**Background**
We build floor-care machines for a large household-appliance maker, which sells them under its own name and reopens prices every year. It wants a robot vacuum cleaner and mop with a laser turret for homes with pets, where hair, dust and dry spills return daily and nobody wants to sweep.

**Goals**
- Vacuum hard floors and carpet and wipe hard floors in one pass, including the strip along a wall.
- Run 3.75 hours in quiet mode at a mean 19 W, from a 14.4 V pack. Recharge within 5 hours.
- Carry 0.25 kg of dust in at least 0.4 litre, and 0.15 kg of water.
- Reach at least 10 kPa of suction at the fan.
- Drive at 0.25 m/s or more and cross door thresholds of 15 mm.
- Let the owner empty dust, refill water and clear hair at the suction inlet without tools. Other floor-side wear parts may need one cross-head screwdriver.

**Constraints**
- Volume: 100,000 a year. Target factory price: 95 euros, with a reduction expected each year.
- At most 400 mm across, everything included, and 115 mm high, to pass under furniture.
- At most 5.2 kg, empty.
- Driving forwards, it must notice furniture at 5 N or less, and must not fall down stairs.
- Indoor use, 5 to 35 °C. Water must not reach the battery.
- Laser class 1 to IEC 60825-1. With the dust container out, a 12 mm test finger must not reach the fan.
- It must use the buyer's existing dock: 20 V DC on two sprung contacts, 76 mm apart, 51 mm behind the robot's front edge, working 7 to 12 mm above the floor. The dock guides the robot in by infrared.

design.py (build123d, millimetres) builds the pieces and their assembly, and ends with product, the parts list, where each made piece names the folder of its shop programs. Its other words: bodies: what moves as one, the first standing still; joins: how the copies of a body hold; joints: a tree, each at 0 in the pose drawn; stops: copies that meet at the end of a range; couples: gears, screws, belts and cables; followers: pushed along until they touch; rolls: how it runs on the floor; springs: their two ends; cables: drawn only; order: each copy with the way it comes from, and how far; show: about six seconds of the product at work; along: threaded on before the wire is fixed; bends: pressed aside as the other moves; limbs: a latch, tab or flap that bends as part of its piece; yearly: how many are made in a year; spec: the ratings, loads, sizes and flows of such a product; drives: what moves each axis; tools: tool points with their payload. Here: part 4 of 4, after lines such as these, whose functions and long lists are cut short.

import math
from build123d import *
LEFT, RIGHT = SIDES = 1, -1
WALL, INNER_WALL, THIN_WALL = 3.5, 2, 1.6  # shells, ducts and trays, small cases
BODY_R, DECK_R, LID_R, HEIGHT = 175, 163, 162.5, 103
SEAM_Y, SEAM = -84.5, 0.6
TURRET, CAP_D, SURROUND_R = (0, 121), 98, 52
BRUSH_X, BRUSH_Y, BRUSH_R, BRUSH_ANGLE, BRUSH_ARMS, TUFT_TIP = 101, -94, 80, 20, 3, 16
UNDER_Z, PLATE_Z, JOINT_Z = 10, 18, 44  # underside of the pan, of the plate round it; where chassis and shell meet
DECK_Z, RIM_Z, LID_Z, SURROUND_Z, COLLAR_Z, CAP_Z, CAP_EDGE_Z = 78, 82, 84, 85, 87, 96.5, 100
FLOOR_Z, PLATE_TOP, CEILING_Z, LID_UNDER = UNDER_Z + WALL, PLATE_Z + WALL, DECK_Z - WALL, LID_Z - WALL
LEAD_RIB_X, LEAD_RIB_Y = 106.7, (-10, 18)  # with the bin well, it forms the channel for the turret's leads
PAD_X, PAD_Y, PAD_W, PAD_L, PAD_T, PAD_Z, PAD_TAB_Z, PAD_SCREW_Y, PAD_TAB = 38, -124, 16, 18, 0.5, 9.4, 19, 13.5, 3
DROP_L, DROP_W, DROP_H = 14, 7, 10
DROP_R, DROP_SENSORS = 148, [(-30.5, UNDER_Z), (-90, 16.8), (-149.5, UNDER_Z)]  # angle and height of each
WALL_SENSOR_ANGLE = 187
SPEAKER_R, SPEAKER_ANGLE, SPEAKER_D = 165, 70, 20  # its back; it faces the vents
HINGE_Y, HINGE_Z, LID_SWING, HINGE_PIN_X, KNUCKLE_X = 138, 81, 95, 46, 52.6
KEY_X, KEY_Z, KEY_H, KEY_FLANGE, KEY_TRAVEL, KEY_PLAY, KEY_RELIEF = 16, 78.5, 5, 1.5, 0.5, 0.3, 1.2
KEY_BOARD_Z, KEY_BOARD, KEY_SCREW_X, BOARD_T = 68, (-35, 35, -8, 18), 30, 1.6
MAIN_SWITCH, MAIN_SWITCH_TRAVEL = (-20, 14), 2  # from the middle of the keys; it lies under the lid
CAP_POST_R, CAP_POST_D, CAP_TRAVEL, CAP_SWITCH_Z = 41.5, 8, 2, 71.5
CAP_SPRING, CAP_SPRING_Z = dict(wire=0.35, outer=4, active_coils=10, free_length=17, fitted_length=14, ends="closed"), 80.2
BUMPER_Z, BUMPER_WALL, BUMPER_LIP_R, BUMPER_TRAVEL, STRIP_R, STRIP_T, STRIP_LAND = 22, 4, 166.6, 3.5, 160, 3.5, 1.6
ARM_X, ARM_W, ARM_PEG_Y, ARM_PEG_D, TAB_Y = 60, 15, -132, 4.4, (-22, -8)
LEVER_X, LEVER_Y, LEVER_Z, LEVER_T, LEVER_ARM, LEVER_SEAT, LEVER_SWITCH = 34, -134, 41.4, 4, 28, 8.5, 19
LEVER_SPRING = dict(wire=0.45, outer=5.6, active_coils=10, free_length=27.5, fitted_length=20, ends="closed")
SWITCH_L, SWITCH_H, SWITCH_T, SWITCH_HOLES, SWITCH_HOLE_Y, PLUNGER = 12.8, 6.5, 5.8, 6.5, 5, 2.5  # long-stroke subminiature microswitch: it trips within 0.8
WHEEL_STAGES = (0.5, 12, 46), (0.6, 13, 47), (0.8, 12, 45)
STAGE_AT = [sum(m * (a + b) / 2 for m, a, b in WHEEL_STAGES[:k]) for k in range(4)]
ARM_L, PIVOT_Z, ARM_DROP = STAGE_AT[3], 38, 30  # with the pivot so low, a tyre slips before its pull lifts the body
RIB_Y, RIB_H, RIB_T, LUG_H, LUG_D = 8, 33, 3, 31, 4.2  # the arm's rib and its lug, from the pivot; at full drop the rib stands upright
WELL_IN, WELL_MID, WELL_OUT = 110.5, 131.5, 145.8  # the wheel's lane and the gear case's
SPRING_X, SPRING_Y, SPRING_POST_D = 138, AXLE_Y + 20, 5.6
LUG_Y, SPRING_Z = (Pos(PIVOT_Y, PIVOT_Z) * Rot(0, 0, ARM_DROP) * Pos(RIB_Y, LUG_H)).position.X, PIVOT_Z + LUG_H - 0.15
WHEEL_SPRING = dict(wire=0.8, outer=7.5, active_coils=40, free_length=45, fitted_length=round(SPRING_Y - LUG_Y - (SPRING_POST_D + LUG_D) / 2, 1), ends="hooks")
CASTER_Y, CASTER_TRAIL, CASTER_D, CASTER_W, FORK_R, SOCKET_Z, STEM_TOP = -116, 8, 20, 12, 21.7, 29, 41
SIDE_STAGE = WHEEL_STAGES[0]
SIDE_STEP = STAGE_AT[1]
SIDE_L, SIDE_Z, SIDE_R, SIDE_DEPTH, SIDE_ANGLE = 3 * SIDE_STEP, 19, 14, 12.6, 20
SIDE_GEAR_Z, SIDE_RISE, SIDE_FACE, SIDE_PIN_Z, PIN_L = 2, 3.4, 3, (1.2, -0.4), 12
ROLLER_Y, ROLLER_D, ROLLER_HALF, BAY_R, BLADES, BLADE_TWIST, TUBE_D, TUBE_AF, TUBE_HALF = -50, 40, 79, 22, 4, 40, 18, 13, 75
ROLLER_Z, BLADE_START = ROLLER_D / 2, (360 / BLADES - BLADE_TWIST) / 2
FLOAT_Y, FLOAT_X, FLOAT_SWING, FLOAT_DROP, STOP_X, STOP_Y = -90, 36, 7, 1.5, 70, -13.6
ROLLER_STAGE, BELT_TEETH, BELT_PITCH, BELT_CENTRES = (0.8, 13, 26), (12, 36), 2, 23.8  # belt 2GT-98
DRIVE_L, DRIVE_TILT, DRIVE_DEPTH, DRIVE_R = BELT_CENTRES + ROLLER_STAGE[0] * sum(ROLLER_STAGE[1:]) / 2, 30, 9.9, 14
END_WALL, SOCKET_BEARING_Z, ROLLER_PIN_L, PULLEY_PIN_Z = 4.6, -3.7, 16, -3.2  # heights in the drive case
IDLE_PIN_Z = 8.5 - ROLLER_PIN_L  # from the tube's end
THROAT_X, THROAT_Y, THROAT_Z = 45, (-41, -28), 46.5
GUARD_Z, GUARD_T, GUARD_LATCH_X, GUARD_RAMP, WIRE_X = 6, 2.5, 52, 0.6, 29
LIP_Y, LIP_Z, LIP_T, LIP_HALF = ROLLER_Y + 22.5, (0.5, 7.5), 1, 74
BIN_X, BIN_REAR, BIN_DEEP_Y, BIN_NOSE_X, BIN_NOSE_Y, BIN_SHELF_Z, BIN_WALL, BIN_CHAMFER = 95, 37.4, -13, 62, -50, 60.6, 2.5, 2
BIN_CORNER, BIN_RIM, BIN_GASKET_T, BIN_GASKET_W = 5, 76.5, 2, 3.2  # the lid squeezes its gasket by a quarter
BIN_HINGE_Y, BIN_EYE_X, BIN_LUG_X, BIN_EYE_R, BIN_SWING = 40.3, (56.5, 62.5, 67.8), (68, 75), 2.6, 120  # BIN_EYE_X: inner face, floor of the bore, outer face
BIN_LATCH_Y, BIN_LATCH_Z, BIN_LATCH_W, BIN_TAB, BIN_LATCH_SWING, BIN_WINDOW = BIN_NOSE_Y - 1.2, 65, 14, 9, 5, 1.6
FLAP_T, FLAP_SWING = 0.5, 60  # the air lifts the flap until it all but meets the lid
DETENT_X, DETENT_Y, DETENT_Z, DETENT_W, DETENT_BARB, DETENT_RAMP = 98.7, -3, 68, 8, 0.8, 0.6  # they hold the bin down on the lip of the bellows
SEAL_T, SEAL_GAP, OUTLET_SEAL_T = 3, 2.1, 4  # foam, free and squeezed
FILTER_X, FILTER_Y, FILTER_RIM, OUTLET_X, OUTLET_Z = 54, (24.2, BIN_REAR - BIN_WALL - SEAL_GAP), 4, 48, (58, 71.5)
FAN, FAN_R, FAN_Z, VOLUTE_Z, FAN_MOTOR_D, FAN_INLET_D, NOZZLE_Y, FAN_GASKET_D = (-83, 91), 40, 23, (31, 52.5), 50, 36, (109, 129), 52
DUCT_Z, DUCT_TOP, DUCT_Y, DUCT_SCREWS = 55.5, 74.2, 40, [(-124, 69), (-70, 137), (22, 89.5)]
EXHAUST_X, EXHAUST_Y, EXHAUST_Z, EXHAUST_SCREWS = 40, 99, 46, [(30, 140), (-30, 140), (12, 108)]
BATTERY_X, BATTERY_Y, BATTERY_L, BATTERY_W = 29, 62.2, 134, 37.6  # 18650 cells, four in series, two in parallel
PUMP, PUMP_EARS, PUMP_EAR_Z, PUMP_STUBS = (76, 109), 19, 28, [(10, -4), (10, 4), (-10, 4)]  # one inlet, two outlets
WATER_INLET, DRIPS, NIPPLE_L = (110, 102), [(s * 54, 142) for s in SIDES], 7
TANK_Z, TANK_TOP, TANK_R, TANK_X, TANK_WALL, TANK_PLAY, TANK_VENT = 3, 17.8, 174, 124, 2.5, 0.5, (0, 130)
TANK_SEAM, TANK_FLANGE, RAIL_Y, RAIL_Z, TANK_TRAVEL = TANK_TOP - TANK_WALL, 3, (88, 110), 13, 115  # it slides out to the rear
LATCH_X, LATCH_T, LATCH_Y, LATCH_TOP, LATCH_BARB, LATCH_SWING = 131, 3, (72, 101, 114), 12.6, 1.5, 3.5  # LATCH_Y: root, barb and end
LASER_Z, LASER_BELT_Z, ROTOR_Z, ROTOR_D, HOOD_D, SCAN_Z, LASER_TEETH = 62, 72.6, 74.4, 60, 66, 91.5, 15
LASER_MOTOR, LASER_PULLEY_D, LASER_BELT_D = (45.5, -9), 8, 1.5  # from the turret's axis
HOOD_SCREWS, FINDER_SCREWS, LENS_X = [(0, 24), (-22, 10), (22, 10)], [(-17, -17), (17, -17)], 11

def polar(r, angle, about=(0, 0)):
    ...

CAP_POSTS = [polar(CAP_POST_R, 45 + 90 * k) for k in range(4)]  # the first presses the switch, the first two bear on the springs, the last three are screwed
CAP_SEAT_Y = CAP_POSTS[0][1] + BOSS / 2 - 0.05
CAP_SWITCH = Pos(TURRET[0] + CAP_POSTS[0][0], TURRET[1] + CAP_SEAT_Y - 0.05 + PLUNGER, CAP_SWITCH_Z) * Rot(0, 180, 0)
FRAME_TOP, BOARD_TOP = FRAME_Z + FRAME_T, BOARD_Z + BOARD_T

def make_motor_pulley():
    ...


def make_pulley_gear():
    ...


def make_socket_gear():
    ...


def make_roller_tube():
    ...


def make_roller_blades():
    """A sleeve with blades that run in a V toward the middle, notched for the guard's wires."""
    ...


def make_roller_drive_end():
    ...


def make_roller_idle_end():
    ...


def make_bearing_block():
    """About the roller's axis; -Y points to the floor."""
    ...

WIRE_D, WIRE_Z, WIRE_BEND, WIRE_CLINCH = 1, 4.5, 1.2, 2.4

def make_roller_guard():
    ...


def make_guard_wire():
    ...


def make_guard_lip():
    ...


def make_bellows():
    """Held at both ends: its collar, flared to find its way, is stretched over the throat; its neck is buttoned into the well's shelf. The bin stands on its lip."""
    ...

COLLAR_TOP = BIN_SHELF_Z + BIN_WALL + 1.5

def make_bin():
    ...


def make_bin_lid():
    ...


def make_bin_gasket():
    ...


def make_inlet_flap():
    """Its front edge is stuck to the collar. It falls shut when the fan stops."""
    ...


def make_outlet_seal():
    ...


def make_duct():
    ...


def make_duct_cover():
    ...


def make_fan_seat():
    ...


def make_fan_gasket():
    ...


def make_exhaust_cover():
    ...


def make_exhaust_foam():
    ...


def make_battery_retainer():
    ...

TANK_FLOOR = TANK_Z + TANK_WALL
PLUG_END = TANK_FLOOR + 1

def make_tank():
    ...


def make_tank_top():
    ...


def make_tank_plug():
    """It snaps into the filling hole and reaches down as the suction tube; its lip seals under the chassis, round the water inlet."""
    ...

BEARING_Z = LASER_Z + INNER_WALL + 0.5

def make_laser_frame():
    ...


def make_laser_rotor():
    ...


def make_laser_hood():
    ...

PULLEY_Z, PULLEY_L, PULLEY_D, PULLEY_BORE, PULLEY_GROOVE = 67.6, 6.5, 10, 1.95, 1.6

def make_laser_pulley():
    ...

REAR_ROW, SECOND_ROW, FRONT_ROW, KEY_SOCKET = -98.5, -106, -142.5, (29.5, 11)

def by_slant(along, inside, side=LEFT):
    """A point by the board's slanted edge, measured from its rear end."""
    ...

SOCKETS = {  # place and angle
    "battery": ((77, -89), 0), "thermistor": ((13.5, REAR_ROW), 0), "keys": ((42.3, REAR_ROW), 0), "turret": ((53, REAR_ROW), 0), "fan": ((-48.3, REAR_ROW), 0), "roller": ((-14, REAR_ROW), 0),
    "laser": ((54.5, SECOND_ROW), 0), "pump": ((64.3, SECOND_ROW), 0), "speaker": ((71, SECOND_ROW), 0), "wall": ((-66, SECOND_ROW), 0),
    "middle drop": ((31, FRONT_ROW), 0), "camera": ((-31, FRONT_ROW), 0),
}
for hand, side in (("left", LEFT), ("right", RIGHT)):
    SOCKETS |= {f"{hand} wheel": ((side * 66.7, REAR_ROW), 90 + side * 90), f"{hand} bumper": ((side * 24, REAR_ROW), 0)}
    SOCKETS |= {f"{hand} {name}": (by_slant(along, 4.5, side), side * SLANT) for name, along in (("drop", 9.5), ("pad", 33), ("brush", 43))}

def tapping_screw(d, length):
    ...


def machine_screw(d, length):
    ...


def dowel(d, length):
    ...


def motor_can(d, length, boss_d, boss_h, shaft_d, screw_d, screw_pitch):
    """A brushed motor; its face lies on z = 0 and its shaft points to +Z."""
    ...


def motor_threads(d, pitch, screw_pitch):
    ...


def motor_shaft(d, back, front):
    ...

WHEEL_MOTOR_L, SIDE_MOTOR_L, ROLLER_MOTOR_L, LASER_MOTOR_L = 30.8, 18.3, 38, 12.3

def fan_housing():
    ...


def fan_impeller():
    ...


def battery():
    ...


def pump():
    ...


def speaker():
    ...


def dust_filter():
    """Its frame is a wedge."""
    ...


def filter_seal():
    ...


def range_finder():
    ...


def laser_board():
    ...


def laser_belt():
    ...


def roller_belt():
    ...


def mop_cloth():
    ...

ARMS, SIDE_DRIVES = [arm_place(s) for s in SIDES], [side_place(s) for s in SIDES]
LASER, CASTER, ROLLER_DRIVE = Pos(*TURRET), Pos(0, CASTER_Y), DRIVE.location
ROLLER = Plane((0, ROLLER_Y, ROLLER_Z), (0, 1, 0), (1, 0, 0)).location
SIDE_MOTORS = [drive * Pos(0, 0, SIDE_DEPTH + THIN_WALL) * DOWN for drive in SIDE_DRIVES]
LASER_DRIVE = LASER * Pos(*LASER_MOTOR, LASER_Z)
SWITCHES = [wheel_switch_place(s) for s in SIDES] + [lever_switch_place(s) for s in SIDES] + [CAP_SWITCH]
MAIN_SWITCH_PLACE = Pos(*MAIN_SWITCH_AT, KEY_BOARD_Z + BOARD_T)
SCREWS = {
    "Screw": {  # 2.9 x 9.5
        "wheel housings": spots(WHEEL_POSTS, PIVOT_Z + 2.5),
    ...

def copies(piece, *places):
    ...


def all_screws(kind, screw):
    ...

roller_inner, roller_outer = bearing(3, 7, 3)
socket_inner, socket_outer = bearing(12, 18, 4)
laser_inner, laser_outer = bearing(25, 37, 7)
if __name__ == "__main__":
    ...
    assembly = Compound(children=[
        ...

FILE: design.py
        ROLLER_DRIVE * Pos(0, 0, -INNER_WALL) * motor_shaft(2.3, ROLLER_MOTOR_L, 11.5),  # Roller motor rotor-1
        ROLLER_DRIVE * make_motor_pulley(),  # Motor pulley-1
        ROLLER_DRIVE * Pos(BELT_CENTRES, 0) * make_pulley_gear(),  # Pulley gear-1
        ROLLER_DRIVE * roller_belt(),  # Roller belt-1
        ROLLER_DRIVE * Pos(DRIVE_L, 0) * make_socket_gear(),  # Socket gear-1
        ROLLER_DRIVE * Pos(DRIVE_L, 0, SOCKET_BEARING_Z) * socket_inner,  # Socket bearing inner ring-1
        ROLLER_DRIVE * Pos(DRIVE_L, 0, SOCKET_BEARING_Z) * socket_outer,  # Socket bearing outer ring-1
        *copies(dowel(3, ROLLER_PIN_L), ROLLER_DRIVE * Pos(BELT_CENTRES, 0, PULLEY_PIN_Z), ROLLER * Pos(0, 0, TUBE_HALF + IDLE_PIN_Z)),  # Roller pin
        ROLLER * make_roller_tube(),  # Roller tube-1
        ROLLER * make_roller_blades(),  # Roller blades-1
        ROLLER_DRIVE * Pos(DRIVE_L, 0, TUBE_HALF - ROLLER_HALF - END_WALL) * make_roller_drive_end(),  # Roller drive end-1
        ROLLER * Pos(0, 0, TUBE_HALF) * make_roller_idle_end(),  # Roller idle end-1
        ROLLER * Pos(0, 0, ROLLER_HALF + 0.4) * make_bearing_block(),  # Bearing block-1
        ROLLER * Pos(0, 0, ROLLER_HALF + 0.4) * roller_inner,  # Roller bearing inner ring-1
        ROLLER * Pos(0, 0, ROLLER_HALF + 0.4) * roller_outer,  # Roller bearing outer ring-1
        make_roller_guard(),  # Roller guard-1
        *copies(make_guard_wire(), *(Pos(s * WIRE_X, ROLLER_Y, WIRE_Z) for s in SIDES)),  # Guard wire
        Pos(0, LIP_Y + LIP_T / 2) * Rot(90, 0, 0) * make_guard_lip(),  # Guard lip-1
        make_bellows(),  # Bellows-1
        make_bin(),  # Bin-1
        make_bin_lid(),  # Bin lid-1
        Pos(0, 0, DECK_Z - BIN_GASKET_T) * make_bin_gasket(),  # Bin gasket-1
        *copies(dowel(2, PIN_L), *(Pos(s * BIN_LUG_X[1], BIN_HINGE_Y, BIN_RIM) * Rot(0, -s * 90, 0) for s in SIDES)),  # Bin pin
        Pos(0, 0, COLLAR_TOP) * make_inlet_flap(),  # Inlet flap-1
        dust_filter(),  # Filter-1
        filter_seal(),  # Filter seal-1
        Pos(0, DUCT_Y) * Rot(90, 0, 0) * make_outlet_seal(),  # Outlet seal-1
        make_duct(),  # Duct-1
        make_duct_cover(),  # Duct cover-1
        Pos(*FAN, PLATE_TOP) * make_fan_seat(),  # Fan seat-1
        Pos(*FAN) * fan_housing(),  # Fan-1
        Pos(*FAN) * fan_impeller(),  # Fan impeller-1
        Pos(*FAN, DUCT_Z - SEAL_T) * make_fan_gasket(),  # Fan gasket-1
        make_exhaust_cover(),  # Exhaust cover-1
        Pos(0, 160.2, PLATE_TOP) * Rot(90, 0, 0) * make_exhaust_foam(),  # Exhaust foam-1
        Pos(BATTERY_X, BATTERY_Y, FLOOR_Z) * battery(),  # Battery-1
        make_battery_retainer(),  # Battery retainer-1
        Pos(*PUMP) * pump(),  # Water pump-1
        Rot(0, 0, SPEAKER_ANGLE) * Pos(SPEAKER_R - 0.02, 0, PLATE_TOP + SPEAKER_D / 2) * Rot(0, 90, 0) * speaker(),  # Speaker-1
        make_tank(),  # Tank-1
        make_tank_top(),  # Tank top-1
        Pos(*WATER_INLET) * make_tank_plug(),  # Tank plug-1
        mop_cloth(),  # Mop cloth-1
        LASER * make_laser_frame(),  # Laser frame-1
        LASER * Pos(0, 0, BEARING_Z) * laser_inner,  # Laser bearing inner ring-1
        LASER * Pos(0, 0, BEARING_Z) * laser_outer,  # Laser bearing outer ring-1
        LASER * make_laser_rotor(),  # Laser rotor-1
        LASER * range_finder(),  # Laser range finder-1
        LASER * make_laser_hood(),  # Laser hood-1
        LASER * laser_board(),  # Laser base board-1
        LASER_DRIVE * motor_can(24.4, LASER_MOTOR_L, 6.4, 1.4, 2, 2, 17),  # Laser motor-1
        LASER_DRIVE * motor_shaft(2, LASER_MOTOR_L, 11.5),  # Laser motor rotor-1
        LASER * Pos(*LASER_MOTOR, PULLEY_Z) * make_laser_pulley(),  # Laser pulley-1
        LASER * Pos(0, 0, LASER_BELT_Z) * laser_belt(),  # Laser belt-1
        *all_screws("Screw", tapping_screw(2.9, 9.5)),  # Screw
        *all_screws("Small screw", tapping_screw(2.2, 6.5)),  # Small screw
        *all_screws("Switch screw", tapping_screw(2, 10)),  # Switch screw
        *all_screws("Wheel motor screw", machine_screw(3, 4)),  # Wheel motor screw
        *all_screws("Roller motor screw", machine_screw(2.5, 5)),  # Roller motor screw
        *all_screws("Small motor screw", machine_screw(2, 4)),  # Small motor screw
    ])


# The product

BLACK, SATIN, GLOSS, WHITE, GREY = "#1c1d1e plastic", "#2c2e2e plastic", "#101112 plastic", "#e9e9e6 plastic", "#8d9196 plastic"
POM, X, Y, Z = "acetal (POM)", [1, 0, 0], [0, 1, 0], [0, 0, 1]
BELOW = [0, 0, -1]
HANDS = ("left", LEFT, 1), ("right", RIGHT, 2)  # name, side, number of the copies


def made(material, finish, *names, **words):
    return {name: {"folder": name.lower().replace(" ", "_"), "material": material, "finish": finish, **words} for name in names}


def unit(what, *parts):
    """The parts of one bought unit: (name, finish, material, grams, further words)."""
    return {name: {"bought": what, "finish": finish, "material": material, "grams": grams, **(more[0] if more else {})} for name, finish, material, grams, *more in parts}


def motor(name, what, grams, threads, shaft_grams=0.6):
    return unit(what, (name, "zinc steel", "steel", grams - shaft_grams, {"threads": threads}), (f"{name} rotor", "steel", "steel", shaft_grams))


def screws(*uses):
    names = []
    for kind, table in SCREWS.items():
        numbered = [use for use, places in table.items() for _ in places]
        names += [f"{kind}-{k + 1}" for k, use in enumerate(numbered) if use in uses]
    return names


def of(number, *pieces):
    return [f"{piece}-{number}" for piece in pieces]


def run(piece, first, count):
    return [f"{piece}-{first + k}" for k in range(count)]


def point(place, *at):
    return [round(v, 3) for v in (place * Pos(*at)).position]


def hinge(name, on, at, axis, **words):
    return {"name": name, "type": "hinge", "on": on, "moves": name, "at": at, "axis": axis, **words}


def slide(name, at, axis, travel, back=0, **words):
    return {"name": name, "type": "slide", "on": "frame", "moves": name, "at": at, "axis": axis, "range": [-back, travel], **words}


def mesh(follows, drive, stage, pinion, wheel):
    return {"follows": follows, "drive": drive, "ratio": -stage[2] / stage[1], "between": [pinion, wheel]}


def put(names, way=Z, travel=90, **words):
    return {"put": [names] if isinstance(names, str) else names, "from": way, "travel": travel, **words}


def group(name, first, *steps):
    return {"group": name, "steps": [{"put": [first] if isinstance(first, str) else first}, *steps]}


PIECES = {
    **made("PC-ABS", BLACK, "Chassis", "Top shell", "Bumper", "Bumper strip", "Front frame", "Left wheel housing", "Right wheel housing", "Wheel hub", "Roller housing", "Drive cover",
           "Duct", "Duct cover", "Exhaust cover", "Tank", "Tank top", "Laser hood"),
    **made("PC-ABS", SATIN, "Lid", "Front cover", "Turret base"),
    **made("PC", GLOSS, "Turret cap"),
    **made("PBT-GF30", BLACK, "Left gear case", "Right gear case", "Gear cover", "Side gear case", "Side gear cover"),
    **made("ABS", "chrome", "Key"),
    **made("PC-ABS", WHITE, "Battery retainer"),
    **made("PC-ABS", GREY, "Roller guard", "Bin lid"),
    **made("aluminium 6063-T6", "aluminium", "Roller tube"),
    **made("PC", "#14080a plastic", "Bumper window"),  # clear to infrared
    **made("PC", "clear", "Bin", "Light guide"),
    **made("PBT-GF30", BLACK, "Laser frame", "Laser rotor"),
    **made(POM, WHITE, "Bumper lever", "Motor pinion", "Second gear", "Side gear", "Motor pulley", "Socket gear", "Bearing block", "Caster wheel"),
    **made(POM, BLACK, "Caster fork"),
    **made("PA6", "#ded6bd plastic", "First gear", "Axle gear", "Side output gear", "Pulley gear"),
    **made("PA6", GREY, "Roller drive end", "Roller idle end"),
    **made("TPE", "black rubber", "Tyre"),
    **made("TPE", WHITE, "Brush hub"),
    **made("silicone", "#2438b8 rubber", "Roller blades"),
    **made("silicone", "grey rubber", "Bellows", "Fan seat", "Tank plug"),
    **made("rubber EPDM", "grey rubber", "Guard lip", "Inlet flap"),
    **made("foam", "dark grey foam", "Bin gasket", "Outlet seal", "Fan gasket", "Exhaust foam"),
    **made("felt", "grey felt", "Felt washer"),
    **made("spring steel", "steel", "Wheel spring", "Lever spring", "Turret spring"),
    **made("stainless steel 304", "stainless steel", "Guard wire", set=True),
    **made("cold-heading steel C10C", "zinc steel", "Wheel axle"),
    **made("free-cutting steel 11SMnPb30", "zinc steel", "Caster stem"),
    **made("brass C360", "brass", "Laser pulley"),
    **made("brass C260", "nickel", "Charging pad"),
    **made("FR4", "green plastic", "Main board", "Key board"),
    **motor("Wheel motor", "brushed DC motor 370, 14.4 V 5 W, 6000 rpm, knurled shaft, with Hall encoder", 62, motor_threads(3, 0.5, 17), 2),
    **motor("Side motor", "brushed DC motor 310, 14.4 V 1.5 W, 9000 rpm, knurled shaft", 32, motor_threads(2, 0.4, 17)),
    **motor("Roller motor", "brushed DC motor 385, 14.4 V 12 W, 8500 rpm, knurled shaft", 85, motor_threads(2.5, 0.45, 16), 1.5),
    **motor("Laser motor", "brushed DC motor 300, 5 V 0.5 W, 3500 rpm, knurled shaft", 22, motor_threads(2, 0.4, 17)),
    **unit("brushless suction fan motor 14.4 V 60 W, 12 kPa, with driver", ("Fan", GREY, "PBT-GF30", 215), ("Fan impeller", WHITE, "PBT-GF30", 55)),
    **unit("lithium-ion pack 14.4 V 5.2 Ah, 4S2P 18650, with protection board and thermistor", ("Battery", "#1f5fd0 plastic", "PVC", 405)),
    **unit("peristaltic pump 5 V 0.5 W, two outlets", ("Water pump", WHITE, POM, 28)),
    **unit("speaker 20 mm, 8 ohm 1 W", ("Speaker", BLACK, "steel", 6)),
    **unit("infrared drop sensor 3.3 V", ("Drop sensor", GLOSS, "PC", 2)),
    **unit("infrared wall sensor 3.3 V", ("Wall sensor", GLOSS, "PC", 2)),
    **unit("infrared obstacle camera module 3.3 V with two 850 nm lamps and two dock receivers", ("Camera module", GLOSS, "PC", 12)),
    **unit("long-stroke subminiature microswitch 30 V 0.1 A, 0.8 N, trips within 0.8 mm", ("Microswitch", BLACK, "PBT-GF30", 0.6), ("Microswitch plunger", "red plastic", POM, 0.05)),
    **unit("tact switch 6 x 6 x 5, 12 V 50 mA", ("Tact switch", BLACK, "PA6", 0.2), ("Tact switch stem", BLACK, "PA6", 0.05)),
    **unit("slide switch 8.6 x 4.4, 30 V 0.1 A", ("Main switch", "steel", "steel", 0.5), ("Main switch knob", BLACK, "PA6", 0.05)),
    **unit("laser triangulation range finder, class 1, fed by induction", ("Laser range finder", BLACK, "PC", 32,
           {"threads": [{"male": False, "d": 2, "pitch": 0.4, "from": [x, y, ROTOR_Z], "to": [x, y, ROTOR_Z + 4]} for x, y in FINDER_SCREWS]})),
    **unit("range finder base board 5 V with coil and optical fork encoder", ("Laser base board", "#16301c plastic", "FR4", 16)),
    **unit("pleated dust filter 108 x 62 with foam seal", ("Filter", WHITE, "PP", 16), ("Filter seal", "dark grey foam", "foam", 0.4)),
    **unit("microfibre mop cloth on self-adhesive hook-and-loop tape", ("Mop cloth", "#3f7fc4 fabric", "fabric", 28)),
    **unit("tuft of nylon bristles 0.2 mm", ("Bristle tuft", "#e4e4e4 plastic", "PA6", 0.5, {"flexible": True})),
    **unit("toothed belt GT2, 98 x 4", ("Roller belt", "black rubber", "rubber", 0.6)),
    **unit("round drive belt 62 x 1.5", ("Laser belt", "black rubber", "rubber", 0.5)),
    **{f"{name} bearing {race} ring": {"bought": f"BEARING {size}"} for name, size in (("Axle", 685), ("Axle end", 684), ("Roller", 683), ("Laser", 6805)) for race in ("inner", "outer")},
    **unit("sealed ball bearing 6701-2RS, 12 x 18 x 4", ("Socket bearing inner ring", "steel", "steel", 1.3), ("Socket bearing outer ring", "steel", "steel", 1.8)),
    **unit("grooved pin ISO 8745 3 x 20", ("Hinge pin", "steel", "steel", 1.1)),  # the grooves of these pins are not drawn
    **unit("grooved pin 2 x 12, half-length grooves", ("Bin pin", "steel", "steel", 0.3)),
    "Caster pin": {"bought": "ISO2338 3x20"},
    "Roller pin": {"bought": "ISO2338 3x16"},
    "Gear pin": {"bought": "ISO2338 2x12"},
    "Caster clip": {"bought": "DIN6799 4"},
    "Washer": {"bought": "ISO7089 M3"},
    **unit("large washer ISO 7093 M3, 3.2 x 9 x 0.8", ("Turret washer", "zinc steel", "steel", 0.35)),
    "Screw": {"bought": "TAPPING 2.9x9.5"},
    "Small screw": {"bought": "TAPPING 2.2x6.5"},
    "Switch screw": {"bought": "TAPPING 2x10"},
    "Wheel motor screw": {"bought": "ISO7045 M3x4"},  # all motor screws are ordered with a nylon locking patch
    "Roller motor screw": {"bought": "ISO7045 M2.5x5"},
    "Small motor screw": {"bought": "ISO7045 M2x4"},
}

BODIES = {
    "frame": ["Chassis-1"],
    "lid": ["Lid-1", *run("Hinge pin", 1, 2)],
    "bin": [*of(1, "Bin", "Inlet flap", "Filter", "Filter seal"), *run("Bin pin", 1, 2)],
    "bin lid": of(1, "Bin lid", "Bin gasket"),
    "tank": of(1, "Tank", "Tank top", "Tank plug", "Mop cloth"),
    "turret cap": ["Turret cap-1", *run("Turret washer", 1, 3), *screws("turret cap")],
    "turret switch": ["Microswitch plunger-5"],
    "main switch": ["Main switch knob-1"],
    "bumper": [*of(1, "Bumper", "Bumper window", "Bumper strip"), *screws("strip")],
    "caster": of(1, "Caster fork", "Caster stem", "Caster pin", "Caster clip"),
    "caster wheel": ["Caster wheel-1"],
    "roller float": [*of(1, "Roller housing", "Drive cover", "Roller motor", "Roller belt", "Roller pin", "Bearing block", "Roller bearing outer ring", "Socket bearing outer ring", "Roller guard", "Guard lip"),
                     *run("Guard wire", 1, 2), *screws("drive cover", "roller motor")],
    "roller": [*of(1, "Roller tube", "Roller blades", "Roller drive end", "Roller idle end", "Roller bearing inner ring", "Socket gear", "Socket bearing inner ring"), "Roller pin-2"],
    "pulley gear": ["Pulley gear-1"],
    "roller motor": of(1, "Roller motor rotor", "Motor pulley"),
    "fan": ["Fan impeller-1"],
    "laser": [*of(1, "Laser rotor", "Laser range finder", "Laser hood", "Laser bearing inner ring"), *screws("hood", "finder")],
    "laser motor": of(1, "Laser motor rotor", "Laser pulley"),
}

JOINS = [  # the welds are ultrasonic; their energy directors are not drawn
    *([f"Hinge pin-{n}", "Lid-1", "press"] for n in (1, 2)),
    *([f"Bin pin-{n}", "Bin-1", "press"] for n in (1, 2)),
    *([f"Drop sensor-{n}", "Chassis-1", "snap"] for n in (1, 2, 3)),
    *([f"Guard wire-{n}", "Roller guard-1", "stake"] for n in (1, 2)),
    ["Roller pin-2", "Roller idle end-1", "press"],
    ["Roller pin-2", "Roller bearing inner ring-1", "press"],
    *([f"{a}-1", f"{b}-1", how] for a, b, how in (
        ("Bumper window", "Bumper", "weld"), ("Wall sensor", "Chassis", "glue"), ("Speaker", "Chassis", "glue"), ("Main switch", "Key board", "solder"),
        ("Caster stem", "Caster fork", "press"), ("Caster pin", "Caster fork", "snap"), ("Caster clip", "Caster stem", "snap"),
        ("Roller pin", "Roller housing", "press"), ("Motor pulley", "Roller motor rotor", "press"), ("Roller blades", "Roller tube", "overmould"),
        ("Roller drive end", "Roller tube", "glue"), ("Roller idle end", "Roller tube", "glue"), ("Roller bearing outer ring", "Bearing block", "press"),
        ("Roller guard", "Roller housing", "snap"), ("Guard lip", "Roller guard", "glue"), ("Bellows", "Top shell", "snap"), ("Exhaust foam", "Exhaust cover", "glue"),
        ("Socket bearing outer ring", "Roller housing", "press"), ("Socket bearing inner ring", "Socket gear", "press"), ("Bin gasket", "Bin lid", "glue"), ("Inlet flap", "Bin", "glue"), ("Outlet seal", "Duct", "glue"),
        ("Duct cover", "Duct", "weld"), ("Fan gasket", "Duct", "glue"), ("Tank top", "Tank", "weld"), ("Tank plug", "Tank top", "snap"),
        ("Laser bearing outer ring", "Laser frame", "glue"), ("Laser bearing inner ring", "Laser rotor", "glue"), ("Laser pulley", "Laser motor rotor", "press"))),
    ["Mop cloth-1", "Tank-1", "glue"],  # only the hook tape is stuck on; the cloth peels off it, and is drawn as the floor squeezes it
]

JOINTS = [
    hinge("lid", "frame", [0, HINGE_Y, HINGE_Z], [-1, 0, 0], range=[0, LID_SWING], holds_by="hand"),
    slide("bin", [0, 0, FLOOR_Z], Z, 75, comes_out=True, holds_by="hand", after={"lid": LID_SWING}),  # at home its two detents hold it down
    hinge("bin lid", "bin", [0, BIN_HINGE_Y, BIN_RIM], [-1, 0, 0], range=[0, BIN_SWING], holds_by=["Bin lid-1", "Bin-1"], after={"lid": LID_SWING, "bin": 75, "bin latch": BIN_LATCH_SWING}),
    slide("tank", [0, RAIL_Y[1], TANK_SEAM], Y, TANK_TRAVEL, comes_out=True, holds_by=["Tank-1", "Chassis-1"], after={f"{hand} tank latch": LATCH_SWING for hand, *_ in HANDS}),
    slide("turret cap", [*TURRET, COLLAR_Z], Y, CAP_TRAVEL),
    slide("turret switch", point(CAP_SWITCH, 0, 0, SWITCH_T / 2), Y, PLUNGER),
    slide("main switch", point(MAIN_SWITCH_PLACE, 0, 0, 4), [-1, 0, 0], MAIN_SWITCH_TRAVEL, holds_by=of(1, "Main switch", "Main switch knob")),
    slide("bumper", [0, ARM_PEG_Y, DECK_Z], Y, BUMPER_TRAVEL),  # a knock from the side rocks it about the far peg and presses the near lever
    hinge("caster", "frame", [0, CASTER_Y, SOCKET_Z], Z),
    hinge("caster wheel", "caster", [0, CASTER_Y + CASTER_TRAIL, CASTER_D / 2], X),
    hinge("roller float", "frame", [0, FLOAT_Y, ROLLER_Z], X, range=[-FLOAT_DROP, FLOAT_SWING], holds_by="load", lifted=True),  # the roller rides on the floor
    hinge("roller", "roller float", [0, ROLLER_Y, ROLLER_Z], X),
    hinge("pulley gear", "roller float", point(ROLLER_DRIVE, BELT_CENTRES, 0), X),
    hinge("roller motor", "roller float", point(ROLLER_DRIVE, 0, 0), X),
    hinge("fan", "frame", [*FAN, VOLUTE_Z[0]], Z),
    hinge("laser", "frame", [*TURRET, BEARING_Z], Z),
    hinge("laser motor", "frame", point(LASER_DRIVE, 0, 0), Z),
]

STOPS = [
    {"joint": "bin", "at": 0, "between": ["Bin-1", "Chassis-1"]},
    {"joint": "bin lid", "at": 0, "between": ["Bin gasket-1", "Bin-1"]},
    {"joint": "bin lid", "at": BIN_SWING, "between": ["Bin lid-1", "Bin-1"]},
    {"joint": "tank", "at": 0, "between": ["Tank top-1", "Chassis-1"]},
    *({"joint": "turret cap", "at": at, "between": ["Turret cap-1", "Turret base-1"]} for at in (0, CAP_TRAVEL)),
    {"joint": "lid", "at": 0, "between": ["Lid-1", "Top shell-1"]},
    {"joint": "lid", "at": LID_SWING, "between": ["Lid-1", "Top shell-1"]},
    *({"joint": "bumper", "at": at, "between": ["Bumper-1", "Top shell-1"]} for at in (0, BUMPER_TRAVEL)),
    {"joint": "roller float", "at": -FLOAT_DROP, "between": ["Roller housing-1", "Chassis-1"]},
    {"joint": "roller float", "at": FLOAT_SWING, "between": ["Roller housing-1", "Top shell-1"]},
]

COUPLES = [
    mesh("pulley gear", "roller", ROLLER_STAGE, "Pulley gear-1", "Socket gear-1"),
    {"follows": "roller motor", "drive": "pulley gear", "between": ["Motor pulley-1", "Pulley gear-1"], "belt": "Roller belt-1"},
    {"follows": "laser motor", "drive": "laser", "between": ["Laser pulley-1", "Laser rotor-1"], "belt": "Laser belt-1"},
]

DRIVES = [
    {"joint": "roller", "by": of(1, "Roller motor", "Roller motor rotor"), "rated": 0.06, "peak": 0.18, "speed": 7800},
    {"joint": "fan", "by": of(1, "Fan", "Fan impeller"), "rated": 0.012, "peak": 0.02, "speed": 216000},
    {"joint": "laser", "by": of(1, "Laser motor", "Laser motor rotor"), "rated": 0.003, "peak": 0.012, "speed": 1800},
]

FOLLOWERS = [{"joint": "turret switch", "between": ["Microswitch plunger-5", "Turret cap-1"], "toward": -1}]
LIMBS = [{"name": "bin latch", "of": "Bin lid-1", "box": [[-BIN_LATCH_W, BIN_LATCH_Y - BIN_TAB - 1, BIN_LATCH_Z - 5], [BIN_LATCH_W, BIN_NOSE_Y, DECK_Z - 0.1]],
          "at": [0, BIN_LATCH_Y - 0.7, DECK_Z], "axis": [-1, 0, 0], "range": [0, BIN_LATCH_SWING]},
         {"name": "inlet flap", "of": "Inlet flap-1", "box": [[-THROAT_X - 2, THROAT_Y[0], -1], [THROAT_X + 2, THROAT_Y[1] + 2, 1]],
          "at": [0, THROAT_Y[0], COLLAR_TOP + FLAP_T / 2], "axis": X, "range": [0, FLAP_SWING]}]
SPRINGS = [{"copy": f"Turret spring-{n}", "from": ["turret cap", point(LASER, x, CAP_SEAT_Y, CAP_SPRING_Z)], "to": ["frame", point(LASER, x, CAP_SEAT_Y + CAP_SPRING["fitted_length"], CAP_SPRING_Z)]}
           for n, (x, _) in enumerate(CAP_POSTS[:2], 1)]
GROUPS = []

for hand, side, n in HANDS:
    arm, side_drive, pair = ARMS[n - 1], SIDE_DRIVES[n - 1], 2 * n - 1
    out, inward = [side, 0, 0], [-side, 0, 0]
    case, housing = f"{hand.title()} gear case-1", f"{hand.title()} wheel housing-1"
    axle, cover, hub = of(n, "Wheel axle", "Gear cover", "Brush hub")
    inner_rings, outer_rings = (of(n, f"Axle bearing {race} ring", f"Axle end bearing {race} ring") for race in ("inner", "outer"))
    pins, side_pins, side_gears, tufts = run("Gear pin", pair, 2), run("Gear pin", 4 + pair, 2), run("Side gear", pair, 2), run("Bristle tuft", 3 * n - 2, BRUSH_ARMS)
    BODIES |= {
        f"{hand} arm": [case, cover, f"Wheel motor-{n}", *pins, *outer_rings, *screws(f"{hand} arm", f"{hand} motor")],
        f"{hand} wheel": [*of(n, "Wheel axle", "Wheel hub", "Tyre", "Axle gear"), *inner_rings],
        f"{hand} second gear": [f"Second gear-{n}"],
        f"{hand} first gear": [f"First gear-{n}"],
        f"{hand} wheel motor": of(n, "Wheel motor rotor", "Motor pinion"),
        f"{hand} wheel switch": [f"Microswitch plunger-{n}"],
        f"{hand} brush": [*of(n, "Side output gear", "Brush hub", "Felt washer"), *tufts, *screws(f"{hand} brush")],
        f"{hand} lower side gear": side_gears[1:],
        f"{hand} upper side gear": side_gears[:1],
        f"{hand} side motor": [f"Side motor rotor-{n}", f"Motor pinion-{n + 2}"],
        f"{hand} lever": [f"Bumper lever-{n}"],
        f"{hand} bumper switch": [f"Microswitch plunger-{n + 2}"],
        f"{hand} key": of(n, "Key", "Tact switch stem"),
    }
    JOINS += [
        *([piece, case, "press"] for piece in (*pins, outer_rings[0])),
        [outer_rings[1], cover, "press"],
        *([piece, axle, "press"] for piece in (*inner_rings, *of(n, "Wheel hub", "Axle gear"))),
        [*of(n, "Tyre", "Wheel hub"), "overmould"],
        [*of(n, "Motor pinion", "Wheel motor rotor"), "press"],
        [f"Motor pinion-{n + 2}", f"Side motor rotor-{n}", "press"],
        *([pin, f"Side gear case-{n}", "press"] for pin in side_pins),
        *([hub, tuft, "overmould"] for tuft in tufts),
        [f"Tact switch-{n}", "Key board-1", "solder"],
    ]
    JOINTS += [
        hinge(f"{hand} arm", "frame", point(arm, 0, 0), [-1, 0, 0], range=[0, ARM_DROP], lifted=True),
        *(hinge(f"{hand} {name}", f"{hand} arm", point(arm, x, 0), X) for name, x in zip(("wheel motor", "first gear", "second gear", "wheel"), STAGE_AT)),
        *(hinge(f"{hand} {name}", "frame", point(side_drive, k * SIDE_STEP, 0), Z) for k, name in enumerate(("side motor", "upper side gear", "lower side gear", "brush"))),
        hinge(f"{hand} lever", "frame", [side * LEVER_X, LEVER_Y, LEVER_Z], [0, 0, side], range=[0, 7.3]),
        slide(f"{hand} wheel switch", point(SWITCHES[n - 1], 0, 0, SWITCH_T / 2), Y, PLUNGER),
        slide(f"{hand} bumper switch", point(SWITCHES[n + 1], 0, 0, SWITCH_T / 2), inward, PLUNGER),
        slide(f"{hand} key", [side * KEY_X, SEAM_Y, KEY_Z], BELOW, KEY_TRAVEL, KEY_PLAY, holds_by=of(n, "Tact switch", "Tact switch stem")),
    ]
    STOPS += [
        *({"joint": f"{hand} arm", "at": at, "between": [case, housing]} for at in (0, ARM_DROP)),
        {"joint": f"{hand} key", "at": -KEY_PLAY, "between": [f"Key-{n}", "Front cover-1"]},
        {"joint": f"{hand} key", "at": KEY_TRAVEL, "between": [f"Key-{n}", "Top shell-1"]},
    ]
    COUPLES += [
        mesh(f"{hand} second gear", f"{hand} wheel", WHEEL_STAGES[2], *of(n, "Second gear", "Axle gear")),
        mesh(f"{hand} first gear", f"{hand} second gear", WHEEL_STAGES[1], *of(n, "First gear", "Second gear")),
        mesh(f"{hand} wheel motor", f"{hand} first gear", WHEEL_STAGES[0], *of(n, "Motor pinion", "First gear")),
        mesh(f"{hand} lower side gear", f"{hand} brush", SIDE_STAGE, side_gears[1], f"Side output gear-{n}"),
        mesh(f"{hand} upper side gear", f"{hand} lower side gear", SIDE_STAGE, *side_gears),
        mesh(f"{hand} side motor", f"{hand} upper side gear", SIDE_STAGE, f"Motor pinion-{n + 2}", side_gears[0]),
    ]
    DRIVES += [
        {"joint": f"{hand} wheel", "by": of(n, "Wheel motor", "Wheel motor rotor"), "rated": 0.15, "peak": 0.6, "speed": 490},
        {"joint": f"{hand} brush", "by": of(n, "Side motor", "Side motor rotor"), "rated": 0.03, "peak": 0.12, "speed": 840},
    ]
    FOLLOWERS += [
        {"joint": f"{hand} lever", "between": [f"Bumper lever-{n}", "Bumper-1"], "toward": -1},
        {"joint": f"{hand} wheel switch", "between": [f"Microswitch plunger-{n}", case], "toward": -1},
        {"joint": f"{hand} bumper switch", "between": [f"Microswitch plunger-{n + 2}", f"Bumper lever-{n}"], "toward": -1},
        {"joint": f"{hand} detent", "between": [f"{hand} detent", "Top shell-1"], "toward": -1},
    ]
    near, far = sorted((side * (DETENT_X - 2), side * (DETENT_X + 2)))
    LIMBS += [{"name": f"{hand} detent", "of": "Bin lid-1", "box": [[near, DETENT_Y - DETENT_W, DETENT_Z - 5], [far, DETENT_Y + DETENT_W, DECK_Z - 0.1]],
               "at": [side * (DETENT_X - 0.75), DETENT_Y, DECK_Z], "axis": [0, side, 0], "range": [0, 6]}]
    near, far = sorted((side * (TANK_X + 1), side * (LATCH_X + 3)))
    LIMBS += [{"name": f"{hand} tank latch", "of": "Tank-1", "box": [[near, LATCH_Y[0] + 0.1, 0], [far, LATCH_Y[2] + 3, TANK_SEAM]],
               "at": [side * (LATCH_X - LATCH_T / 2), LATCH_Y[0], TANK_FLOOR], "axis": [0, 0, side], "range": [0, LATCH_SWING]}]
    SPRINGS += [  # the wheel spring's eyes, which lie round the arm's lug and the post, are not drawn
        {"copy": f"Wheel spring-{n}", "from": [f"{hand} arm", [side * SPRING_X, LUG_Y + LUG_D / 2, SPRING_Z]], "to": ["frame", [side * SPRING_X, LUG_Y + LUG_D / 2 + WHEEL_SPRING["fitted_length"], SPRING_Z]]},
        {"copy": f"Lever spring-{n}", "from": [f"{hand} lever", [side * (LEVER_X - 1.75), LEVER_Y + LEVER_SEAT, LEVER_Z]],
         "to": ["frame", [side * (LEVER_X - 1.75 - LEVER_SPRING["fitted_length"]), LEVER_Y + LEVER_SEAT, LEVER_Z]]},
    ]
    GROUPS += [  # a ball bearing is always pressed by the ring that goes tight
        group(f"{hand} wheel", f"Wheel hub-{n}", put(f"Tyre-{n}", inward, 20), put(axle, inward, 35)),
        group(f"{hand} gear cover", cover, put([inner_rings[1], outer_rings[1]], inward, 15)),
        group(f"{hand} arm", case, put(of(n, "Wheel motor", "Wheel motor rotor"), inward, 40), put(screws(f"{hand} motor"), out, 20), put([f"Motor pinion-{n}", *pins], out, 20),
              put([inner_rings[0], outer_rings[0]], out, 20), put(f"@{hand} wheel", inward, 30), put(of(n, "First gear", "Axle gear"), out, 20), put(f"Second gear-{n}", out, 20),
              put(f"@{hand} gear cover", out, 20), put(screws(f"{hand} arm"), out, 20)),
        group(f"{hand} side motor", f"Side gear cover-{n}", put(of(n, "Side motor", "Side motor rotor"), Z, 20), put([*screws(f"{hand} side motor"), f"Motor pinion-{n + 2}"], BELOW, 20)),
        group(f"{hand} side drive", f"Side gear case-{n}", put([*side_pins, f"Side output gear-{n}"], Z, 30), put(side_gears[1], Z, 20), put(side_gears[0], Z, 20), put(f"@{hand} side motor", Z, 20),
              put(screws(f"{hand} side"), Z, 30)),
        group(f"{hand} brush", tufts, put(hub, Z, 15)),
    ]

GROUPS += [
    group("caster wheel", "Caster wheel-1", put("Caster pin-1", X, 25)),
    group("caster", "Caster fork-1", put("Caster stem-1", Z, 20), put("@caster wheel", BELOW, 25)),
    group("bearing block", "Bearing block-1", put(of(1, "Roller bearing inner ring", "Roller bearing outer ring"), [-1, 0, 0], 10)),
    group("roller", "Roller tube-1", put("Roller blades-1", X, 160), put("Roller drive end-1", [-1, 0, 0], 15), put("Roller idle end-1", X, 15), put("Roller pin-2", X, 15), put("@bearing block", X, 15)),
    group("guard", "Roller guard-1", put([*run("Guard wire", 1, 2), "Guard lip-1"], BELOW, 10)),
    group("roller unit", "Roller housing-1", put(of(1, "Roller motor", "Roller motor rotor"), X, 30), put([*screws("roller motor"), "Roller pin-1"], [-1, 0, 0], 20),
          put(of(1, "Socket bearing inner ring", "Socket bearing outer ring"), [-1, 0, 0], 20), put("Socket gear-1", [-1, 0, 0], 20), put(of(1, "Pulley gear", "Motor pulley"), [-1, 0, 0], 20), put("Roller belt-1", [-1, 0, 0], 20),
          put("Drive cover-1", [-1, 0, 0], 20), put(screws("drive cover"), [-1, 0, 0], 20)),
    group("duct", "Duct-1", put("Duct cover-1", Z, 10), put("Fan gasket-1", BELOW, 10), put("Outlet seal-1", [0, -1, 0], 10)),
    group("laser head", "Laser rotor-1", put("Laser range finder-1", Z, 10), put(screws("finder"), BELOW, 20), put("Laser hood-1", Z, 30), put(screws("hood"), BELOW, 20)),
    group("laser", "Laser frame-1", put(of(1, "Laser bearing inner ring", "Laser bearing outer ring"), Z, 15), put(of(1, "Laser motor", "Laser motor rotor"), BELOW, 20),
          put([*screws("laser motor"), "Laser pulley-1"], Z, 20), put("@laser head", Z, 20), {"put": ["Laser belt-1"], "in_place": "wound"}, put("Laser base board-1", BELOW, 25),
          put(screws("laser board"), BELOW, 20)),
    group("key board", "Key board-1", *(put(of(n, "Tact switch", "Tact switch stem"), Z, 10) for n in (1, 2)), put(of(1, "Main switch", "Main switch knob"), Z, 10)),
    group("lid", "Lid-1", put("Hinge pin-1", X, 45), put("Hinge pin-2", [-1, 0, 0], 45)),
    group("bumper", "Bumper-1", put("Bumper window-1", Y, 20)),
    group("bin lid", "Bin lid-1", put("Bin gasket-1", BELOW, 20)),
    group("bin", "Bin-1", put("Inlet flap-1", Z, 25), put(of(1, "Filter", "Filter seal"), Z, 70), put("@bin lid", Z, 20), put("Bin pin-1", X, 20), put("Bin pin-2", [-1, 0, 0], 20)),
    group("turret", "Turret base-1", put("Turret cap-1", Z, 35), put(run("Turret spring", 1, 2), BELOW, 20)),
    group("top", "Top shell-1", put("Bellows-1", BELOW, 40), put("@bin"), put("@bumper", Z, 80), put(run("Key", 1, 2), Z, 20), put("Front cover-1", Z, 20), put(screws("cover"), BELOW, 70),
          put("Light guide-1", BELOW, 70), put("@key board", BELOW, 70), put(screws("key board"), BELOW, 70), put("@lid", Z, 30),
          put("@turret", Z, 30), put([*screws("turret base"), *run("Turret washer", 1, 3)], BELOW, 70), put(screws("turret cap"), BELOW, 70),
          put(of(5, "Microswitch", "Microswitch plunger"), BELOW, 70), put(screws("turret switch"), BELOW, 70), put("@laser", BELOW, 90), put(screws("laser"), BELOW, 70)),
    group("tank", "Tank-1", put("Tank top-1", Z, 15), put("Tank plug-1", Z, 20), put("Mop cloth-1", BELOW, 10)),
]

ORDER = [
    *GROUPS,
    {"put": ["Chassis-1"]},
    put([*run("Drop sensor", 1, 3), *run("Charging pad", 1, 2), "Wall sensor-1", "Speaker-1"]), put(screws("pads")),
    put("@caster", BELOW, 50), put("Caster clip-1", [-1, 0, 0], 12),
    put("@left side drive"), put("@right side drive"), put(screws("side drives")),
    put("@left arm"), put("@right arm"), put(["Left wheel housing-1", "Right wheel housing-1"]), put(screws("wheel housings")),
    *(put(of(n, "Microswitch", "Microswitch plunger")) for n in (1, 2)), put(screws("wheel switches")), put(run("Wheel spring", 1, 2)), put(run("Washer", 3, 2)), put(screws("springs")),
    put("@roller unit"), put("Front frame-1"), put(screws("frame")),
    *(put(of(n, "Microswitch", "Microswitch plunger")) for n in (3, 4)), put(screws("bumper switches")), put(run("Bumper lever", 1, 2)), put(run("Lever spring", 1, 2)), put(run("Washer", 1, 2)), put(screws("levers")),
    put("Camera module-1"), put(screws("camera")),
    put("Battery-1"), put("Battery retainer-1"), put(screws("retainer")), put("Water pump-1"), put(screws("pump")),
    put("Fan seat-1"), put(of(1, "Fan", "Fan impeller")), put("Exhaust foam-1"), put("Exhaust cover-1"), put(screws("exhaust")), put("@duct"), put(screws("duct")),
    put("Main board-1"), put(screws("board")),
    put("@top"), put(screws("shell"), BELOW, 70), put("Bumper strip-1", BELOW, 30), put(screws("strip"), BELOW, 30),
    {"put": ["@roller"], "turn": {"at": [-ROLLER_HALF - 1.1, ROLLER_Y, ROLLER_Z - 8], "axis": Y, "angle": 10}, "path": [[3.6, 0, -0.6], [0, 0, -45]]}, put("@guard", BELOW, 25),
    put(run("Felt washer", 1, 2), BELOW, 20), put("@left brush", BELOW, 20), put("@right brush", BELOW, 20), put(screws("left brush", "right brush"), BELOW, 20),
    put("@tank", Y, TANK_TRAVEL),
]


# Leads and water tubes

BEND = 3.2  # radius of the innermost core, in diameters
HIGH, MIDDLE, LOW = 73.2, 70.8, 68.2  # the levels at which leads cross under the deck
TROUGH_X, TROUGH_Y = BIN_X + 9, -64  # the leads of the chassis go down here and run along its floor, between bin curb and wheel well
CHANNEL_X = LEAD_RIB_X - 2.5  # those of the turret lie in the channel under the deck
SERVICE_LOOP = [(96, -90), (96, -78), (46, -78), (46, -62), (CHANNEL_X, -58), (CHANNEL_X, LEAD_RIB_Y[1])]  # with it, they are plugged while the top shell is held 150 above
RED, DARK, YELLOW, GREY_CORE = "red rubber", "black rubber", "yellow rubber", "grey rubber"
TWIN, RIBBON, HOSE = (RED, DARK), (RED, GREY_CORE), ["clear"]  # of ribbons, only two or three cores are drawn

def cable(d, finishes, *corners, to="frame"):
    """Cores side by side, one for each finish, along straight runs with round bends; the far end is fast to the body `to`."""
    corners = [Vector(corner) for corner in corners]
    ways = [(b - a).normalized() for a, b in zip(corners, corners[1:])]
    across = ways[0].cross(ways[1]).normalized()
    marks = [(corners[0], ways[0], across)]
    for corner, before, after in zip(corners[1:], ways, ways[1:]):
        turn = before.get_angle(after)
        back = (BEND + (len(finishes) - 1) / 2) * d * math.tan(math.radians(turn) / 2)
        marks.append((corner - before * back, before, across))
        across = across.rotate(Axis((0, 0, 0), before.cross(after)), turn)
        marks.append((corner + after * back, after, across))
    marks.append((corners[-1], ways[-1], across))
    if to != "frame":
        del marks[-2]  # a free length, for slack
    bodies = ["frame"] * (len(marks) - 1) + [to]
    return [{"d": d, "finish": finish, "through": [[body, [round(v, 2) for v in at + side * d * (k - (len(finishes) - 1) / 2)], [round(v, 3) for v in way]] for body, (at, way, side) in zip(bodies, marks)]}
            for k, finish in enumerate(finishes)]


def plug(socket, level, offset=0):
    """From a socket's pins up to a level."""
    at, angle = SOCKETS[socket]
    at = polar(offset, angle, at)
    return (*at, BOARD_TOP), (*at, level)


def down(at, z0, z1):
    return (*at, z0), (*at, z1)


def trough(x, level, z, y=TROUGH_Y):
    """From a level down into the trough, and along it."""
    return (x, y - 14, level), *down((x, y), level, z), (x, BIN_REAR - 4, z)


def under_deck(socket, level):
    """From a socket through the service loop and the channel."""
    return *plug(socket, level), (SOCKETS[socket][0][0], SERVICE_LOOP[0][1], level), *((*at, level) for at in SERVICE_LOOP)


BATTERY_END, LASER_UNDER, SIDE_TERMINAL_Z = BATTERY_X + BATTERY_L / 2, LASER_Z - 3 - BOARD_T, SIDE_Z + SIDE_DEPTH + THIN_WALL + SIDE_MOTOR_L + 1
PUMP_PORTS, PORT_Z, NIPPLE_Z = [(PUMP[0] + x, PUMP[1] + y) for x, y in PUMP_STUBS], PLATE_TOP + 13 + NIPPLE_L, PLATE_TOP + NIPPLE_L
(PLUG_X, PLUG_Y), PLUG_Z, KEY_LEAD_Z = SOCKETS["battery"][0], BOARD_TOP + 1.3, KEY_BOARD_Z + BOARD_T + 0.5
CAP_TERMINAL = point(CAP_SWITCH, 0, SWITCH_H + 1.7, 3.2)

LEADS = [  # their ties are not drawn
    *(cable(2.4, [finish], (PLUG_X + 2.5 * s, PLUG_Y, PLUG_Z), (PLUG_X + 2.5 * s, TROUGH_Y - 2 * s, PLUG_Z), *down((TROUGH_X + 1.5 * s, TROUGH_Y - 2 * s), PLUG_Z, FLOOR_Z + 1.4),
            (TROUGH_X + 1.5 * s, BIN_REAR - 10, FLOOR_Z + 1.4), (TROUGH_X + 1.5, 48, 37 - 2 * s), (TROUGH_X + 1.5, BATTERY_Y, 37 - 2 * s), (BATTERY_END, BATTERY_Y, 37 - 2 * s)) for s, finish in zip(SIDES, (DARK, RED))),
    cable(0.9, (YELLOW, YELLOW), *plug("thermistor", 66), (13.5, -72, 66), (TROUGH_X - 2, -72, 66), *down((TROUGH_X - 2, TROUGH_Y + 6), 66, FLOOR_Z + 3.4), (TROUGH_X - 2, BIN_REAR - 10, FLOOR_Z + 3.4),
          (TROUGH_X - 2, 49, 33), (TROUGH_X - 2, BATTERY_Y - 5, 33), (BATTERY_END, BATTERY_Y - 5, 33)),
    cable(1.3, (RED, RED, YELLOW, DARK, DARK), *plug("fan", HIGH), (-TROUGH_X, REAR_ROW + 4, HIGH), *trough(-TROUGH_X, HIGH, FLOOR_Z + 1)[1:], (-TROUGH_X, 47, 40), (-TROUGH_X + 2, FAN[1] - 35.2, 42)),
    cable(0.9, TWIN, *plug("pump", LOW - 1), *trough(TROUGH_X, LOW - 1, FLOOR_Z + 5, TROUGH_Y + 6), (TROUGH_X + 2, 50, 50), (TROUGH_X + 2, 72, 58), *down(PUMP, 58, PLATE_TOP + 30)),
    cable(0.9, TWIN, *plug("speaker", LOW - 1), *trough(TROUGH_X + 2, LOW - 1, FLOOR_Z + 5, TROUGH_Y + 6), (TROUGH_X + 2, 48, 52), (TROUGH_X + 2, 72, 61), (102, 112, 61), (84, 141, 50),
          *down(polar(SPEAKER_R + 2, SPEAKER_ANGLE), 50, PLATE_TOP + SPEAKER_D)),
    cable(0.9, RIBBON, *under_deck("laser", HIGH), (CHANNEL_X, 58, 62), (40, 90, LASER_UNDER - 0.6), (10, 104, LASER_UNDER - 0.6)),
    cable(0.9, (YELLOW, DARK), *under_deck("turret", HIGH - 1.4), (CHANNEL_X, 56, 60), (40, 87, 56.2), (29, 98, 56.2), *down(CAP_TERMINAL[:2], 56.2, CAP_TERMINAL[2])),
    cable(1, RIBBON, *plug("wall", MIDDLE), (-101, -89, MIDDLE), (-146, -58, MIDDLE), *down(polar(DECK_R - 7.5, WALL_SENSOR_ANGLE), MIDDLE, JOINT_Z - 0.1)),
    cable(1, RIBBON, *plug("camera", LOW), *down((-25, -155.5), LOW, 50), (-15, -155.5, 50)),
    cable(1, RIBBON, *plug("middle drop", LOW), *down((40, -153), LOW, 31), *down((0, -DROP_R - 1.5), 31, DROP_SENSORS[1][1] + DROP_H)),
    cable(1, RIBBON, *plug("keys", KEY_LEAD_Z), (SOCKETS["keys"][0][0], -88, KEY_LEAD_Z), (92, -88, KEY_LEAD_Z), (92, SEAM_Y + KEY_SOCKET[1], KEY_LEAD_Z), (KEY_SOCKET[0], SEAM_Y + KEY_SOCKET[1], KEY_LEAD_Z)),  # a service loop too
]

for s, finish in zip(SIDES, TWIN):
    x, y, z = point(ROLLER_DRIVE, 0, s * 8.25, -INNER_WALL - ROLLER_MOTOR_L - 1)
    LEADS.append(cable(1.4, [finish], *plug("roller", 66.5, s), (s - 14, y, 62), (x + 14, y, z), (x, y, z), to="roller float"))
    x, y, z = point(LASER_DRIVE, 0, s * 8.25, -LASER_MOTOR_L - 0.8)
    LEADS.append(cable(1, [finish], (18, y + 4, LASER_UNDER - 0.5), (27, y + 4, LASER_UNDER - 0.5), (35, y, z), (x - 1, y, z)))

for hand, side, n in HANDS:
    lane, drop = side * (WELL_IN - 1), polar(DROP_R, DROP_SENSORS[2 * n - 2][0])
    wheel_terminal, bumper_terminal = point(SWITCHES[n - 1], -side * 5.08, SWITCH_H + 1.7, 3.65), point(SWITCHES[n + 1], 0, SWITCH_H + 1.7, 3.2)
    LEADS += [
        cable(1.2, (RED, DARK, GREY_CORE), *plug(f"{hand} wheel", LOW, -4), (side * 98.4, -91, LOW - 4), point(ARMS[n - 1], -36, 0, -32.6), point(ARMS[n - 1], -10.5, 0, -32.6), to=f"{hand} arm"),
        cable(0.9, (YELLOW, DARK), *plug(f"{hand} wheel", LOW, 6), (lane, -80, LOW), (lane, *wheel_terminal[1:]), wheel_terminal),
        cable(0.9, (YELLOW, DARK), *plug(f"{hand} bumper", 66), *down((side * 24, -90), 66, 50), *down(bumper_terminal[:2], 50, bumper_terminal[2])),
        cable(1, RIBBON, *plug(f"{hand} drop", LOW), *down(drop, 58, UNDER_Z + DROP_H)),
        cable(1.5, [TWIN[n - 1]], *plug(f"{hand} pad", MIDDLE), *down(by_slant(33, -8, side), MIDDLE, 26), *down((side * PAD_X, PAD_Y), 26, PAD_Z + PAD_T)),
        *(cable(1.2, [finish], *plug(f"{hand} brush", level, s), *down(by_slant(43 - s, -6, side), level, SIDE_TERMINAL_Z + 0.6), point(SIDE_MOTORS[n - 1], 0, s * side * 8.25, -SIDE_MOTOR_L - 1.6))
          for s, finish, level in zip(SIDES, (DARK, RED), (MIDDLE - 1, LOW))),  # red is plus; the right motor takes it on the other terminal
    ]

TUBES = [  # silicone, 2 x 3, stretched over the barbs of the nipples
    cable(3, HOSE, *down(WATER_INLET, NIPPLE_Z, 53), *down(PUMP_PORTS[0], 53, PORT_Z)),
    cable(3, HOSE, *down(PUMP_PORTS[2], PORT_Z, 52), *down(DRIPS[0], 52, NIPPLE_Z)),
    cable(3, HOSE, *down(PUMP_PORTS[1], PORT_Z, 53.5), (58, 127, 53.5), *down(DRIPS[1], 53.5, NIPPLE_Z)),
]
ROLL = 240
WORK = {"roll": ROLL, "left brush": -360, "right brush": 360, "roller": 720, "fan": -720, "laser": 720}

product = {
    "name": "Robot vacuum cleaner and mop with laser turret",
    "yearly": 100000,
    "pieces": PIECES,
    "bodies": BODIES,
    "joins": JOINS,
    "joints": JOINTS,
    "stops": STOPS,
    "couples": COUPLES,
    "limbs": LIMBS,
    "followers": FOLLOWERS,
    "springs": SPRINGS,
    "drives": DRIVES,
    "tools": [{"on": "Bin-1", "at": [0, 6, 40], "payload_kg": 0.25}, {"on": "Tank-1", "at": [0, 115, 10], "payload_kg": 0.15}],  # dust and water
    "bends": [
        ["Bellows-1", "Roller housing-1"],  # its collar goes with the throat, and its fold gives
        ["Bellows-1", "Bin-1"],  # the bin bends its lip down
    ],
    "rolls": {"along": [0, -1, 0], "wheels": [["left wheel", "Tyre-1"], ["right wheel", "Tyre-2"], ["caster wheel", "Caster wheel-1"]]},
    # Rails: pack 14.4 V, 11 A with every drive at its limit, through two 16 AWG wires, an XT30 plug (15 A), a 12 A fuse and a P-FET that the main switch holds on; switched off, all drives and rails are dead.
    # 3.3 V 2 A and 5 V 2 A from step-down converters; the controller switches the 5 V rail and the supply of camera, sensors and encoders off when it sleeps.
    # Charger: a BQ24610 on the pack's side of the main switch, fed by the dock's 20 V alone: 16.8 V, 1.5 A, precharge for a flat pack, timer, and the pack's thermistor on a twin lead.
    # Wheel motors and their encoders: a DRV8870 each, limited to 1.5 A, six-core ribbons. Roller motor: DRV8870, 2.2 A, two wires. Side motors: an AO3400A, a shunt that reports a stall and a PTC each, 0.45 A, two wires.
    # The side motors are switched one way only and their gear trains are alike: the right one's wires change places at its terminals, so that both brushes sweep inward at the front.
    # Fan: its own driver, 4.2 A from the pack on two cores a pole, and PWM. Pump: AO3400A on 5 V, twin lead. Speaker: PAM8302A, twin lead.
    # Laser base board: 5 V, data and tacho in a six-core ribbon, which also brings the laser motor's AO3400A output. Camera, its lamps and the dock receivers: 3.3 V, eight-core ribbon.
    # Drop and wall sensors: 3.3 V, four-core ribbons to the controller's analogue inputs. Wheel, bumper and turret switches: twin leads. Keys, status light and main switch: five-core ribbon.
    # Leads that share a plug share its pin-out too (wheels; side motors; infrared sensors; switches and thermistor): every other lead has a series or pin count of its own.
    # The controller stops all drives on a key, or when both wheel switches have been pressed for over 1 s: a threshold drops the wheels for a shorter time.
    "cables": [core for lead in LEADS + TUBES for core in lead],
    "order": ORDER,
    "show": [
        {"move": WORK, "seconds": 2.25, "steady": True},
        {"move": {"bumper": BUMPER_TRAVEL}, "seconds": 0.25},
        {"move": {"bumper": 0, "roll": ROLL - 60}, "seconds": 0.6},
        {"move": {"lid": LID_SWING}, "seconds": 0.75},
        {"move": {"bin": 75}, "seconds": 0.75},
    ],
    # The watts are the mean in the quiet mode, for which the hours hold.
    "spec": {"size": [358, 350, HEIGHT], "grams": 4580, "volts": 14.4, "watts": 19, "run_hours": 3.75, "flows": [
        {"of": "air", "in": [0, ROLLER_Y + 14, GUARD_Z + 1], "out": [0, 6, 40], "open": {"inlet flap": FLAP_SWING}, "bore": 10},  # from the floor past the flap into the bin
        {"of": "air", "in": [0, BIN_REAR - 1, sum(OUTLET_Z) / 2], "out": [EXHAUST_X - 10, 132, VOLUTE_Z[0]], "bore": 10},  # from the filter through the fan to the exhaust foam
        {"of": "water", "in": [*WATER_INLET, PLUG_END + 0.5], "out": [*WATER_INLET, NIPPLE_Z - 0.5], "bore": 1.2},  # from the tank to the pump's tube
    ]},
}
